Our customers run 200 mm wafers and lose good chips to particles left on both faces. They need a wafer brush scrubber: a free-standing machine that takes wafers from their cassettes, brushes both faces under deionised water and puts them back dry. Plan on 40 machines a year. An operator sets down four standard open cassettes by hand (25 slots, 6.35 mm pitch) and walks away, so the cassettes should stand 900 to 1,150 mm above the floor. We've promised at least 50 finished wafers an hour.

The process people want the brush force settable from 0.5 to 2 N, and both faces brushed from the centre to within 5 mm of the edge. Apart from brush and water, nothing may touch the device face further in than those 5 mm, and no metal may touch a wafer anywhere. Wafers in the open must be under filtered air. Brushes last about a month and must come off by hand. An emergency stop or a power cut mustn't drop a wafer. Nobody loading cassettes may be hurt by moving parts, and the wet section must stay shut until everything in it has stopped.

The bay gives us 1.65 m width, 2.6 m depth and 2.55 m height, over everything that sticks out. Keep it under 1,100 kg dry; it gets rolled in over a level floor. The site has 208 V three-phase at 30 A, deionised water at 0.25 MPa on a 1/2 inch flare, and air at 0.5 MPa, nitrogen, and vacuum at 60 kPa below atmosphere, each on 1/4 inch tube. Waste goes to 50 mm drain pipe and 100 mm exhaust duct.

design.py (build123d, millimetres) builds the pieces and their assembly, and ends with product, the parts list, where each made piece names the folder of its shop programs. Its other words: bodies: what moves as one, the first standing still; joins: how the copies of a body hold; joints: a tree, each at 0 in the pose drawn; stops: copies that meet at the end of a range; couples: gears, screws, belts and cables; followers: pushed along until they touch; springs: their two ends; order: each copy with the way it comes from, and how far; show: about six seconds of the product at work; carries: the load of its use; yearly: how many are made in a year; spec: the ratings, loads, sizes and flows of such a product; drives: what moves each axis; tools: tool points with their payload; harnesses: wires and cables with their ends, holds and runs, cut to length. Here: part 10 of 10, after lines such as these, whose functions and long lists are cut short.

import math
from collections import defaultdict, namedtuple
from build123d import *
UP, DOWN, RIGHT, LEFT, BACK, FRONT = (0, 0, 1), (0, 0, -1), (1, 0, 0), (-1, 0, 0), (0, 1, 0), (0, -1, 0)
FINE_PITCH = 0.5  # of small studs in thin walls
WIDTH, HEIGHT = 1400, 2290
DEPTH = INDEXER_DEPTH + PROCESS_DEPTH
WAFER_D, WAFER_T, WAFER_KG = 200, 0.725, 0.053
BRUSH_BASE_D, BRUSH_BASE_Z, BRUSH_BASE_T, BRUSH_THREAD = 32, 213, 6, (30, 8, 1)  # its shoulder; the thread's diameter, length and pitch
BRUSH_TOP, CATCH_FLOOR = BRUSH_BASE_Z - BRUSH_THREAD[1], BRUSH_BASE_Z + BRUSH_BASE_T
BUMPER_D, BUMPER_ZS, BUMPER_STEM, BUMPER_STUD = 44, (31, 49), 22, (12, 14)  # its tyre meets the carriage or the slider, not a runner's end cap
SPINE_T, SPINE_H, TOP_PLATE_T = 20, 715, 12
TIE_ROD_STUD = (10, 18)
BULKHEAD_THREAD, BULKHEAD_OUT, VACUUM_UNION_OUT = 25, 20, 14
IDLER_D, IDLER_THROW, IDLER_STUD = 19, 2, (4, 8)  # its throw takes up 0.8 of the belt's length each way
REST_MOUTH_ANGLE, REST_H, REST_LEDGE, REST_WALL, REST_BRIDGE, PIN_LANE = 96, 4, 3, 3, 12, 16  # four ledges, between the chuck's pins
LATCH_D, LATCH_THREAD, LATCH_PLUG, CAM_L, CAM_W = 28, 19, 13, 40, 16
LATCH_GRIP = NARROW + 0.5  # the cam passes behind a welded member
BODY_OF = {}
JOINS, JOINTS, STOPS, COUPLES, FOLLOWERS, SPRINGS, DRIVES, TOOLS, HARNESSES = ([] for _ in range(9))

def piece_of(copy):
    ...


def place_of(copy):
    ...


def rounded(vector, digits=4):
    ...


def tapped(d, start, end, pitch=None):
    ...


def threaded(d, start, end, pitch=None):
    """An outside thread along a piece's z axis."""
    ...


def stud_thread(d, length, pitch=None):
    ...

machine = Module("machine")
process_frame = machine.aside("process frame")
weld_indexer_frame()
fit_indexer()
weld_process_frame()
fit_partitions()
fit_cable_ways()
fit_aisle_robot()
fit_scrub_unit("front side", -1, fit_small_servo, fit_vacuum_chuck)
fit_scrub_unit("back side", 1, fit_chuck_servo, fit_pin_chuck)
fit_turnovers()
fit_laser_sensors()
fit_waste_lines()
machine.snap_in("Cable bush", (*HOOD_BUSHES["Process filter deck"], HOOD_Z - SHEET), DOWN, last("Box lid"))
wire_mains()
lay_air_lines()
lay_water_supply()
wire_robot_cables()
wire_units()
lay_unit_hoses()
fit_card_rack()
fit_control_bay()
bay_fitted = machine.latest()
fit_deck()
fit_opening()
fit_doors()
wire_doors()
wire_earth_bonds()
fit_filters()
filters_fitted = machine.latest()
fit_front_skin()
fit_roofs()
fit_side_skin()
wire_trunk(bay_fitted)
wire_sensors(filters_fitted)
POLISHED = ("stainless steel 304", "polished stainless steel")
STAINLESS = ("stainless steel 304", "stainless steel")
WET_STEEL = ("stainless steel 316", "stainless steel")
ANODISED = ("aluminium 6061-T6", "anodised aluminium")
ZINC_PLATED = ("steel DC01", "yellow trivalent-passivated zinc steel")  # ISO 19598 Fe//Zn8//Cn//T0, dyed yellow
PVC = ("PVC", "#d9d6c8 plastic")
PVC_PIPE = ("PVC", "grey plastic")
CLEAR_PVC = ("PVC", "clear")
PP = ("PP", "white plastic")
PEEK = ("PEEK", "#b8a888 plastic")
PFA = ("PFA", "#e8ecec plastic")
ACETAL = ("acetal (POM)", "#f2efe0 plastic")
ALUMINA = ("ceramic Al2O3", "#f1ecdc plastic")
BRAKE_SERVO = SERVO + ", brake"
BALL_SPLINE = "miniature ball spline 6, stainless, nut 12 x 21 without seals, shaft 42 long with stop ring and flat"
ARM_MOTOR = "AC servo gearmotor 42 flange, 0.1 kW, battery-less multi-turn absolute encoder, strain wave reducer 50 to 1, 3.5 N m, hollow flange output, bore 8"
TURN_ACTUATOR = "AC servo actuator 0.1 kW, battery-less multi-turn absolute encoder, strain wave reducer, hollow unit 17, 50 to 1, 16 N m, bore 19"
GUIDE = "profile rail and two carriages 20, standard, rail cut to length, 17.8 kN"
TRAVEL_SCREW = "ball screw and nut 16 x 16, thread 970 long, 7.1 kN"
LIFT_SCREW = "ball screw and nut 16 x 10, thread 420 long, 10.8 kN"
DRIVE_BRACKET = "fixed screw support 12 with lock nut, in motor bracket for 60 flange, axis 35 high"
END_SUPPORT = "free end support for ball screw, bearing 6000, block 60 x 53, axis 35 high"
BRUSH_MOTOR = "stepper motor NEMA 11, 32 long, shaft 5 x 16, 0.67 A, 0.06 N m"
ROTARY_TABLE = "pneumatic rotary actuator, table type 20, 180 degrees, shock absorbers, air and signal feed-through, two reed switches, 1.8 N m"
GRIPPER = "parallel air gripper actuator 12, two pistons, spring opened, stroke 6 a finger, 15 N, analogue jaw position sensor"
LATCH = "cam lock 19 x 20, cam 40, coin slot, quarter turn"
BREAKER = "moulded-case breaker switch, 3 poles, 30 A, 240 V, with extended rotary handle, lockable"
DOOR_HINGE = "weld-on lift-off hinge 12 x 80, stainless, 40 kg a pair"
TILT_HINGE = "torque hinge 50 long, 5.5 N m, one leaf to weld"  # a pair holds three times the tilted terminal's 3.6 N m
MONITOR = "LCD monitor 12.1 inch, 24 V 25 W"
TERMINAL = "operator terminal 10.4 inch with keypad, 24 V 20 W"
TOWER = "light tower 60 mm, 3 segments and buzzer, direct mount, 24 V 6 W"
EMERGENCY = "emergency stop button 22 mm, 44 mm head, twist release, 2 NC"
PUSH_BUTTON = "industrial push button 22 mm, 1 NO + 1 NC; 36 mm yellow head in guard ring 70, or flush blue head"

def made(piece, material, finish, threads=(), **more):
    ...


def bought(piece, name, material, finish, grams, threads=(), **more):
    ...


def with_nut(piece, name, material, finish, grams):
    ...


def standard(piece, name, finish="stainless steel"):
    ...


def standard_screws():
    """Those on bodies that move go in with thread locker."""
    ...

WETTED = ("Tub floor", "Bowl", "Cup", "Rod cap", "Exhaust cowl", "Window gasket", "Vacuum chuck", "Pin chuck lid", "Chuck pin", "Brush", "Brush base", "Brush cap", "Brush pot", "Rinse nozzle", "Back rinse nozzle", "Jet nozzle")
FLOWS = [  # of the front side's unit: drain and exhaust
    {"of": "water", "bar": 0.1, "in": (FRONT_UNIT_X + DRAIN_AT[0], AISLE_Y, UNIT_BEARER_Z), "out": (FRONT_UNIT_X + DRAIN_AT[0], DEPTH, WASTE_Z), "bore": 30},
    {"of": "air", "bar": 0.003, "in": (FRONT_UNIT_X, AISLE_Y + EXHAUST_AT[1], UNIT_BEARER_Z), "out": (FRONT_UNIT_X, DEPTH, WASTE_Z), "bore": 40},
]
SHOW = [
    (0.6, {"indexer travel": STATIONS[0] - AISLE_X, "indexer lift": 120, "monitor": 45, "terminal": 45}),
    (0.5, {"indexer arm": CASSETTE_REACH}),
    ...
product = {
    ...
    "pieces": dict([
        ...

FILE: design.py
        made("Brush arm", *ANODISED),
        made("Brush arm cover", *PP),
        bought("Brush motor", BRUSH_MOTOR, "steel and aluminium", "black paint", 104),
        bought("Brush motor shaft", BRUSH_MOTOR, "steel", "bright steel", 6),
        bought("Motor pulley", "timing pulley GT2, 20 teeth, 6 mm belt, bore 5 for a press fit", "aluminium", "aluminium", 3),
        bought("Brush belt", "timing belt round-tooth 2 mm, 6 wide, endless, 440 long, 220 teeth", "rubber", "black rubber", 3, flexible=True),
        made("Quill", *WET_STEEL),
        bought("Float rod", BALL_SPLINE, "stainless steel 440C", "ground steel", 9),
        bought("Spline nut", BALL_SPLINE, "stainless steel 440C", "ground steel", 9),
        made("Brush spring", "stainless steel 304", "stainless steel"),
        made("Brush base", *PP, threads=stud_thread(*BRUSH_THREAD)),
        made("Brush cap", *PP, threads=[tapped(BRUSH_THREAD[0], (0, 0, BRUSH_BASE_Z), (0, 0, BRUSH_TOP - 1.5 * BRUSH_THREAD[2]), BRUSH_THREAD[2])]),
        bought("Brush", "PVA sponge brush head 24 x 14, flange 28.5 x 6, pores 80 um, 12 kPa at 30% compression", "PVA foam", "white plastic", 2),
        made("Brush shroud", *PP),
        made("Jet arm", *ANODISED),
        made("Tube stay", *WET_STEEL),
        bought("Jet nozzle", "ultrasonic spot nozzle 1.5 MHz, 48 W, 0.9 L/min, quartz and PCTFE wetted", "PCTFE, quartz", "#e8ecec plastic", 70),
        made("Rinse post", *PVC_PIPE),
        made("Rinse nozzle", *PFA),
        bought("Travel rail", GUIDE, "bearing steel", "ground steel", 2410),
        bought("Runner", GUIDE, "bearing steel", "ground steel", 300),
        bought("Lift rail", GUIDE, "bearing steel", "ground steel", 1060),
        bought("Travel screw", TRAVEL_SCREW, "bearing steel", "bright steel", 1450),
        bought("Travel nut", TRAVEL_SCREW, "bearing steel", "grey steel", 228),
        bought("Lift screw", LIFT_SCREW, "bearing steel", "bright steel", 655),
        bought("Lift nut", LIFT_SCREW, "bearing steel", "grey steel", 241),
        bought("Screw coupling", "bellows coupling with clamp hubs, 10 N m, 40 x 44, bores 14 and 10", "aluminium hubs, stainless steel bellows", "aluminium", 94),
        bought("Drive bracket", DRIVE_BRACKET, "steel C45", "blackened steel", 1350),
        bought("Drive bracket bearing", DRIVE_BRACKET, "bearing steel", "ground steel", 55),
        bought("End support", END_SUPPORT, "steel C45", "blackened steel", 350),
        bought("End support bearing", END_SUPPORT, "bearing steel", "ground steel", 20),
        bought("Bumper", "stop pin with polyurethane tyre 44 x 18, for side loads, stem 22, stud M12 x 14", "polyurethane on steel", "black plastic", 180, threads=threaded(BUMPER_STUD[0], 0, -BUMPER_STUD[1])),
        made("Indexer bed", *ANODISED),
        made("Carriage plate", *ANODISED),
        made("Nut bracket", *ANODISED),
        made("Chain tray", *STAINLESS),
        bought("Drag chain", "drag chain 18 x 37 inside, R 100, travel 868", "pa6 glass filled", "black plastic", 330),
        bought("Chain end", "end bracket for drag chain 18 x 37, steel, tapped M4", "steel", "zinc steel", 110),
        made("Chain carrier", *STAINLESS),
        made("Robot floor plate", *ANODISED),
        made("Robot foot", *ANODISED),
        made("Spine", *ANODISED),
        made("Pillar", *ANODISED),
        made("Robot top plate", *ANODISED),
        made("Front robot cover", *POLISHED),
        made("Rear robot cover", *POLISHED),
        bought("Brake servo motor", BRAKE_SERVO, "aluminium and steel", "black paint", 1440),
        bought("Brake servo shaft", BRAKE_SERVO, "steel C45", "steel", 120),
        made("Lift slider", *ANODISED),
        made("Lift shelf", *ANODISED),
        made("Loop rod", *STAINLESS, threads=stud_thread(*TIE_ROD_STUD)),
        made("Tie post", *STAINLESS, threads=stud_thread(*TIE_ROD_STUD)),
        bought("Robot socket", "circular panel socket M23, 19 solder contacts, 250 V 7 A, thread M25 x 1.5", "brass, nickel plated", "chrome", 55, threads=threaded(BULKHEAD_THREAD, 0, -SPINE_T, 1.5)),
        bought("Vacuum union", "push-in bulkhead union for 4 tube, M10 x 1", "brass, nickel plated", "chrome", 18, threads=threaded(10, 0, -SPINE_T, 1)),
        bought("Home sensor", "flat inductive sensor 27 x 12 x 7, 4 mm, 24 V PNP, with lead", "PBT", "black plastic", 4),
        bought("Turn actuator", TURN_ACTUATOR, "alloy steel", "black paint", 1350),
        bought("Turn output", TURN_ACTUATOR, "bearing steel", "bright steel", 320),
        made("Column foot", *ANODISED),
        made("Column", *ANODISED),
        made("Indexer stage", *ANODISED),
        made("Aisle stage", *ANODISED),
        bought("Arm gearmotor", ARM_MOTOR, "aluminium and steel", "black paint", 900),
        bought("Arm output", ARM_MOTOR, "bearing steel", "bright steel", 120),
        bought("Shoulder pulley", "timing pulley GT2, 80 teeth, 6 mm belt, bore 26, bolt-on", "aluminium", "aluminium", 70),
        bought("Elbow pulley", "timing pulley GT2, 40 teeth, 6 mm belt, bore 16, bolt-on", "aluminium", "aluminium", 22),
        bought("Large pulley", "timing pulley GT2, 80 teeth, 6 mm belt, bore 10, one flange", "aluminium", "aluminium", 50),
        bought("Link belt", "timing belt round-tooth 2 mm, 6 wide, endless, 404 long, 202 teeth", "rubber", "black rubber", 3, flexible=True),
        bought("Belt idler", "eccentric belt tensioner, ball bearing roller 19 x 8, throw 2, with clamp screw M4", "stainless steel", "bright steel", 22, threads=threaded(IDLER_STUD[0], 0, -IDLER_STUD[1])),
        made("Upper link", *ANODISED),
        made("Vacuum link", *ANODISED),
        made("Forearm", *ANODISED),
        made("Vacuum forearm", *ANODISED),
        bought("Wrist circlip", "bore circlip DIN 472 26 x 1.2, groove 27.2 x 1.3", "spring steel", "blackened spring steel", 1.6),
        standard("Pivot seal", "ORING 8x1", "black rubber"),
        standard("Blade seal", "ORING 17x1.5", "black rubber"),
        bought("Hose barb", "barb fitting, thread M3, for 4 tube", "brass, nickel plated", "chrome", 0.6, threads=threaded(3, 0, -3)),
        made("Link cover", *STAINLESS),
        made("Elbow shaft", *STAINLESS),
        made("Wrist shaft", *STAINLESS),
        made("Wrist block", *ANODISED),
        made("Wrist outrigger", *ANODISED),
        made("Blade", *ALUMINA),
        made("Blade lid", *ALUMINA),
        made("Blade heel", *PEEK),
        made("Lower hand", *ANODISED),
        made("Upper hand", *ANODISED),
        made("Wafer rest", *PEEK),
        made("Turnover plate", *ANODISED),
        bought("Rotary actuator", ROTARY_TABLE, "aluminium", "anodised aluminium", 820),
        bought("Rotary table", ROTARY_TABLE, "aluminium", "aluminium", 150),
        made("Flip arm", *STAINLESS),
        bought("Gripper", GRIPPER, "aluminium", "anodised aluminium", 85),
        bought("Gripper finger", GRIPPER, "stainless steel", "bright steel", 18),
        made("Jaw", *ANODISED),
        made("Jaw hoop", *ANODISED),
        made("Jaw peg", *PEEK, threads=stud_thread(5, 4, FINE_PITCH)),
        made("Drip tray", *PVC),
        made("Leak tray", *PVC),
        made("Drain pipe", *PVC_PIPE),
        made("Short exhaust pipe", *PVC_PIPE),
        made("Long exhaust pipe", *PVC_PIPE),
        made("Waste flange", *PVC_PIPE),
        bought("Drain union", "PVC pipe union 50, solvent sockets, EPDM O-ring", "PVC", "grey plastic", 200),
        bought("Exhaust union", "PVC pipe union 63, solvent sockets, EPDM O-ring", "PVC", "grey plastic", 340),
        bought("Exhaust adapter", "PVC duct adapter, soft socket 63 with worm clip, to spigot 100", "PVC", "grey plastic", 140),
        *with_nut("Water union", "PFA flare bulkhead union for 1/2 inch tube, M20 x 1.5", "PFA", "#e8ecec plastic", (45, 7)),
        *with_nut("Gas union", "bulkhead union for 1/4 inch tube, M12 x 1", "stainless steel 316", "stainless steel", (60, 5)),
        bought("Mains gland", "snap-in cable gland for 32.3 hole, cable 15 to 21", "PA6", "black plastic", 45),
        bought("Earth stud", "weld-on earth stud M6 with contact collar and nut", "stainless steel 304", "stainless steel", 15),
        made("Fluid box", *STAINLESS),
        made("Electrical box", *STAINLESS),
        made("Box tray", *STAINLESS),
        made("Box floor", *STAINLESS),
        made("Box lid", *STAINLESS),
        bought("Main breaker", BREAKER, "thermoset, copper", "black plastic", 1100),
        bought("Breaker handle", BREAKER, "PA6", "#b3161b plastic", 25),
        bought("Spindle drive", "two-axis servo amplifier, 0.4 and 1.2 kW, 200 V three-phase, brake chopper with overload trip, safe torque off", "aluminium, electronics", "dark grey plastic", 2000),
        bought("Robot amplifier", "four-axis servo amplifier, 1 kW in all, 200 V three-phase, brake output, safe stop, safe torque off", "aluminium, electronics", "dark grey plastic", 2900),
        bought("Jet generator", "RF generator for two spot nozzles, 1.5 MHz, 2 x 48 W, 200 V", "aluminium, electronics", "light grey paint", 1800),
        bought("Earth bar", "earth bar with ten screw terminals 16 mm2, one conductor each", "brass", "brass", 260),
        bought("Braking resistor", "braking resistor 50 ohm, aluminium housed, 130 x 40 x 25, 2 kJ a pulse", "aluminium, ceramic", "aluminium", 230),
        bought("Wire duct", "slotted wire duct 40 x 60, 350 long", "PVC", "grey plastic", 105),
        bought("Riser duct", "slotted wire duct 40 x 60, 810 long", "PVC", "grey plastic", 240),
        bought("Water inlet valve", "diaphragm valve 1/2 inch, air to open, spring closed, with manual lock-out", "PTFE, PVDF", "white plastic", 480),
        bought("Water separator", "water separator for vacuum, clear bowl with drain cock, for 6 tube", "PBT, polycarbonate", "light grey plastic", 210),
        bought("Water regulator", "PTFE pressure regulator for pure water, 1/2 inch, 0.05 to 0.4 MPa", "PTFE, PVDF", "white plastic", 450),
        bought("Water filter", "capsule filter 10 inch, 0.05 um, 1/2 inch flare", "PFA", "#e8ecec plastic", 1100),
        bought("Flowmeter bank", "seven float flowmeters with needle valves on a manifold, 0.1 to 2 L/min, two with flow switches", "PFA", "#e8ecec plastic", 1400),
        bought("Water valve bank", "seven diaphragm valves on a manifold, air to open, spring closed, 1/4 inch", "PTFE, PVDF", "white plastic", 1100),
        bought("Air service unit", "filter-regulators for air and nitrogen with gauges and 24 V dump valve, 0.5 MPa", "aluminium", "light grey paint", 1100),
        bought("Valve island", "valve island on a serial link, 20 solenoid valves 24 V 0.4 W, two of them latching for vacuum with switches, sensor inputs, separate valve supply", "aluminium, PBT", "light grey plastic", 1400),
        bought("Leak sensor", "optical leak sensor 24 V, puck 32", "PFA", "black plastic", 14),
        bought("Device rail", "top-hat rail 35 x 7.5, 350 long", "steel", "zinc steel", 120),
        bought("Contactor", "contactor, 3 poles, 32 A, coil 24 V, mirror contact, rail clip", "PA6, copper", "dark grey plastic", 420),
        bought("Safety relay", "safety relay, two-channel stop, door and light curtain inputs, monitored manual reset, standstill inputs, safe stop outputs, guard lock output released 10 s after a stop, 24 V, rail clip", "PA6, electronics", "yellow plastic", 330),
        bought("Fan relay", "two-pole relay 250 V 8 A, coil 24 V with diode, rail socket", "PA6, copper", "blue plastic", 70),
        bought("Branch breakers", "breakers on a busbar: three poles 10 A, twice two poles 6 A, rail clip", "PA6, copper", "light grey plastic", 790),
        bought("Power supply", "power supply 208 V to 24 V 20 A, rail clip", "aluminium, electronics", "aluminium", 1300),
        bought("Stepper driver", "four-axis stepper driver 24 V 2 A, rail clip", "PA6, electronics", "black plastic", 480),
        bought("Terminal strip", "thirty terminals 4 mm2, six of them two-tier, with bridges, earth terminals and five 6.3 A fuse terminals, rail clip", "PA6, copper", "grey plastic", 330),
        made("Side tray", *STAINLESS),
        made("Rack tray", *STAINLESS),
        made("Sensor board", "FR4", "green plastic"),
        bought("Board support", "snap-in board support 10 high, for 4 holes", "PA6", "white plastic", 0.5),
        made("Rack shell", *ZINC_PLATED),
        made("Lower rack shelf", *ZINC_PLATED),
        made("Upper rack shelf", *ZINC_PLATED),
        bought("Backplane", "6U backplane, 8 slots, with 24 V to 5 V converter", "FR4", "green plastic", 600),
        made("Panel retainer", *ANODISED),
        made("Narrow blank", *ZINC_PLATED),
        made("Middle blank", *ZINC_PLATED),
        made("Wide blank", *ZINC_PLATED),
        bought("Control card", "6U processor and motion card with two push-pull sockets, 5 V 10 W", "aluminium, FR4", "aluminium", 260),
        made("Serial panel", *ZINC_PLATED),
        made("Serial board", "FR4", "green plastic"),
        bought("Thumb screw", "knurled thumb screw M3 x 5, head 12", "PA6", "white plastic", 0.7, threads=threaded(3, 0, -5)),
        bought("Fuse holder", "snap-in panel fuse holder for 14 hole, with fuse 5 x 20, 4 A slow", "PA6", "black plastic", 9),
        made("Hood cover", *POLISHED),
        made("Column cap", *POLISHED),
        made("Left lower cover", *POLISHED),
        made("Right lower cover", *POLISHED),
        made("Left middle cover", *POLISHED),
        made("Side pane", *CLEAR_PVC),
        made("Right middle cover", *POLISHED),
        made("Indexer hood side", *POLISHED),
        made("Door surround", *POLISHED),
        made("Rear hood cover", *POLISHED),
        made("Utility panel", *POLISHED),
        made("Pit wall", *POLISHED),
        made("Opening liner", *POLISHED),
        made("Left lower partition", *POLISHED),
        made("Left upper partition", *POLISHED),
        made("Right lower partition", *POLISHED),
        made("Right middle partition", *POLISHED),
        made("Right upper partition", *POLISHED),
        made("Aisle wall", *POLISHED),
        made("Aisle pane", *CLEAR_PVC),
        made("Indexer roof", *STAINLESS),
        made("Process roof", *STAINLESS),
        made("Indexer filter deck", *STAINLESS),
        made("Process filter deck", *STAINLESS),
        bought("Filter unit", "fan filter unit 1175 x 575, ULPA U15, 0.45 m/s, 208 V 170 W, gasketed", "aluminium, glass fibre", "aluminium", 29000),
        made("Front panel", *POLISHED),
        made("Service cover", *POLISHED),
        made("Chamber door", *POLISHED),
        made("Door pane", *CLEAR_PVC),
        made("Fluid door", *POLISHED),
        made("Electrical door", *POLISHED),
        made("Door stop", *STAINLESS),
        made("Panel peg", *STAINLESS),
        bought("Latch barrel", LATCH, "zinc alloy", "chrome", 32, threads=threaded(LATCH_THREAD, 0, -22, 1)),
        bought("Latch nut", LATCH, "steel", "zinc steel", 8, threads=[tapped(LATCH_THREAD, (0, 0, 0), (0, 0, 5), 1)]),
        bought("Latch plug", LATCH, "zinc alloy", "chrome", 24, threads=[tapped(4, (0, 0, -LATCH_GRIP), (0, 0, 8 - LATCH_GRIP))]),
        bought("Latch cam", LATCH, "steel", "zinc steel", 16, threads=threaded(4, 0, 6)),
        bought("Hinge pin half", DOOR_HINGE, "stainless steel 304", "stainless steel", 52),
        bought("Hinge socket half", DOOR_HINGE, "stainless steel 304", "stainless steel", 36),
        bought("Door switch", "door interlock switch, key operated, 2 NC positive break, 24 V", "PBT", "black plastic", 60),
        bought("Door lock", "door interlock switch, key operated, guard locking by spring, released by 24 V solenoid, 2 NC positive break", "PBT", "black plastic", 150),
        bought("Door key", "straight key for interlock switch, stainless, foot to weld", "stainless steel 304", "stainless steel", 14),
        bought("Door gasket", "EPDM sponge seal strip 16 x 25, self-adhesive, 3.75 m", "rubber foam EPDM", "black rubber", 190),
        made("Button panel", *POLISHED),
        made("Pen panel", *POLISHED),
        made("Button box", *STAINLESS),
        made("Monitor well", *STAINLESS),
        made("Terminal well", *STAINLESS),
        made("Monitor cheek", *POLISHED),
        made("Terminal cheek", *POLISHED),
        made("Monitor header", *POLISHED),
        made("Hinge bar", *POLISHED),
        made("Terminal housing", *POLISHED),
        bought("Tilt hinge weld leaf", TILT_HINGE, "stainless steel", "stainless steel", 75),
        bought("Tilt hinge screw leaf", TILT_HINGE, "stainless steel", "stainless steel", 65),
        bought("Monitor case", MONITOR, "ABS, steel, electronics", "#d8d5bd plastic", 2000),
        bought("Monitor screen", MONITOR, "glass", "#4b4740 plastic", 220),
        bought("Terminal case", TERMINAL, "ABS, steel, electronics", "#3d423f plastic", 2200),
        bought("Terminal screen", TERMINAL, "glass", "#4b4740 plastic", 160),
        bought("Terminal keypad", TERMINAL, "polyester", "#a5ada0 plastic", 17),
        bought("Terminal key strip", TERMINAL, "polyester", "#a5ada0 plastic", 4),
        bought("Stop button body", EMERGENCY, "zinc alloy", "chrome", 40),
        bought("Stop button head", EMERGENCY, "PA6", "#b3161b plastic", 20),
        bought("Stop contacts", EMERGENCY, "PA6, brass", "black plastic", 45),
        bought("Stop guard", "guard cup 80 x 28 for 22 mm stop button", "PA6", "#e2dec6 plastic", 36),
        bought("Pause button body", PUSH_BUTTON, "aluminium", "chrome", 75),
        bought("Pause button head", PUSH_BUTTON, "PA6", "#e8b312 plastic", 10),
        bought("Button contacts", PUSH_BUTTON, "PA6, brass", "black plastic", 45),
        bought("Reset button body", PUSH_BUTTON, "zinc alloy", "chrome", 35),
        bought("Reset button head", PUSH_BUTTON, "PA6", "#1c56b8 plastic", 6),
        made("Pen holder", *ANODISED),
        bought("Light pen", "light pen with tip switch, 5 V", "ABS, electronics", "#d8d5bd plastic", 22),
        bought("Grommet", "cable grommet for 10 hole, 1.5 sheet, 6 cable", "rubber", "black rubber", 1),
        made("Deck", *POLISHED),
        made("Cassette guide", *ACETAL),
        made("Cassette stop", *ACETAL),
        made("Crossbar locator", *ACETAL),
        made("Reflector arm", *ACETAL),
        bought("Cassette sensor", "snap-in cassette presence sensor for 14 hole, 24 V PNP", "PBT", "black plastic", 7),
        bought("Wafer sensor", "retro-reflective photo sensor 42 x 20 x 12, 24 V PNP", "PBT", "#cfc9a2 plastic", 14),
        made("Sensor shelf", *POLISHED),
        made("Front column", *POLISHED),
        bought("Light curtain", "safety light curtain bar type 4, set up as sender or receiver, resolution 14, field 490, 10 ms, 24 V 2 W", "aluminium, electronics", "black paint", 420),
        bought("Laser sensor", "laser distance sensor with foot bracket, class 1, 200 to 1000, for mirror faces, 24 V, with lead", "aluminium, electronics", "black plastic", 85),
        made("Strip panel", *POLISHED),
        bought("Filter gauge", "differential pressure indicator 80 x 30, 0 to 250 Pa, 24 V", "ABS, electronics", "#3a3d44 plastic", 40),
        made("Tower bracket", *POLISHED),
        bought("Tower base", TOWER, "ABS, electronics", "#dfdcc4 plastic", 230),
        bought("Green lens", TOWER, "polycarbonate", "#0f9460 plastic", 70),
        bought("Amber lens", TOWER, "polycarbonate", "#ee8a0e plastic", 70),
        bought("Red lens", TOWER, "polycarbonate", "#d5201a plastic", 70),
        bought("Tower cap", TOWER, "ABS", "#dfdcc4 plastic", 25),
        bought("Side gland", "snap-in cable gland for 32.3 hole, with blanking insert, for the host line", "PA6", "#c9c4b0 plastic", 45),
        bought("Fan switch", "surface rocker switch 48 x 30 x 25, 24 V, for the filter fans", "ABS", "#e2dec6 plastic", 35),
        *with_nut("Earth socket", "wrist strap socket 4 mm, M8 x 1", "brass, nickel plated", "chrome", (14, 3)),
        *standard_screws(),
    ]),
    "bodies": {body: [copy for copy in BODY_OF if BODY_OF[copy] == body] for body in dict.fromkeys(BODY_OF.values())},
    "joins": JOINS,
    "joints": JOINTS,
    "stops": STOPS,
    "couples": COUPLES,
    "followers": FOLLOWERS,
    "springs": SPRINGS,
    "drives": DRIVES,
    "tools": TOOLS,

    # Supplies
    #   208 V three-phase 30 A: mains gland, main breaker, branch breakers; 4 x 6 mm2, its earth to a terminal of its own on the earth bar.
    #   The bar has one conductor a terminal: 6 mm2 to the box's stud and the terminal strip ("Back plate"), and to the frame's and the door's ("Earth bonds");
    #   2.5 mm2 to the fixed earth terminal of each drive and of the jet generator. The earth in their supply plugs is the second one that their leakage asks for.
    #   208 V three-phase 10 A: contactor, spindle drive, two robot amplifiers, jet generator; 3.3 kW of motors, which draw 7 A at work; 1.5 mm2.
    #   208 V 6 A: fan relay, three filter units of 170 W; 3 x 1 mm2, its earth unswitched from the bar.
    #   208 V 6 A: power supply, 24 V 20 A to the terminal strip. Its 6.3 A fuses feed 24A (drives and brakes), 24B and 24C (stepper drivers),
    #   24K (safety relay, which switches it on as 24S) and 24R (rack). The rack's 4 A fuses feed its logic, its outputs and the terminal.
    # Loads, each with its drive or input and its harness
    #   Travel, indexer lift with brake, turn and arm: amplifier 1. Aisle lift with brake, turn and both arms: amplifier 2. "Robot cables", then each robot's own.
    #   Both spindles: spindle drive. Lead, swing, jet and brush steppers: one four-axis driver a unit. "Unit cables".
    #   The 335 J of each stop of the pin chuck: the spindle drive's chopper, "Braking resistor".
    #   Both jets: jet generator, each channel live only while its water flows, by the flow switches in "Doors". A coax each in "Unit cables", then in "Unit hoses".
    #   Cup, shutter and pusher cylinders with their reed switches, water valves' pilots, chuck vacuum and nitrogen, the drip trays' sensors: valve island, "Unit hoses".
    #   Drives, stepper drivers and valve island: a screened serial link each from a control card, in "Trunk". So are monitor and terminal.
    #   Rotary actuators, grippers, blade vacuum and their reed switches: valve island, "Air lines".
    #   Water inlet valve, which any wet leak sensor shuts, and the fluid box's own sensor: valve island, "Leak guard".
    #   The island's two vacuum switches prove the wafer on the blade and on the front chuck before either moves.
    #   Laser sensors ("Doors") prove the ring hands' wafers, and the pin chuck's wafer level and its pins closed; the jaw sensors ("Air lines") prove each turnover's grip.
    #   Cassette and wafer sensors, pause button, fan switch, filter gauge, light pen, signal tower: sensor board, "Sensors".
    #   Two stop buttons ("Trunk") and four door switches ("Doors"): in series on both channels of the safety relay's two inputs.
    #   Once tripped, the relay gives 24S again only when the reset button ("Trunk") is pressed and let go, with the contactor's mirror contact shut.
    #   Light curtain ("Trunk", "Curtain link"): safety relay, which holds the indexer by amplifier 1's safe stop inputs while a hand is in the opening.
    #   The chamber doors' locks ("Doors"): safety relay, which releases them only while 24S is off, 10 s after it went,
    #   and once the spindle drive reports both spindles still.
    #   The island's coils have only 24S ("Doors"), which goes on to the air unit ("Dump valve"); its link and inputs stay live from "Trunk".
    #   Without 24S the contactor drops, the drives lose their torque, the air is dumped and the water shuts; the two latching vacuum valves keep their wafers.
    "harnesses": HARNESSES,
    "order": machine.steps,
    "show": [{"move": move, "seconds": seconds} for seconds, move in SHOW],
    "carries": [{"on": ["Deck-1"], "newtons": 80}],  # four full cassettes
    "spec": {
        "size": [WIDTH + 60, DEPTH + 180, HEIGHT],  # over the side fittings, the signal tower and the exhaust ports
        "grams": 950000,
        "wafer": WAFER_D,
        "rpm": 3000,
        "volts": 208,
        "watts": 3500,
        "bar": 2.5,
        "range_c": [20, 25],
        "vacuum": ["Vacuum chuck-1", "Spindle-1", "Blade-1", "Vacuum link-1", "Vacuum forearm-1"],
        "mbar": 400,  # the house vacuum that holds the wafer
        "flows": FLOWS,
        "meets": ["DI water"],
        "wetted": [copy for copy in BODY_OF if piece_of(copy) in WETTED],
        "mates": [
            ["Vacuum chuck-1", "wafer chuck 200", rounded(place_of("Wafer-1").position), UP],
            *[[rest, "wafer pocket 200", rounded(place_of(rest).position + (0, 0, REST_H)), UP] for rest in ("Wafer rest-1", "Wafer rest-2")],
            ["Filter unit-1", "FFU 1175 x 575"],
            ["Water union-1", "flare 1/2"],
            ["Drain pipe-1", "PVC pipe 50"],
            ["Exhaust adapter-1", "duct 100"],
            ["Wafer-1", "wafer 200"],
        ],
    },
}
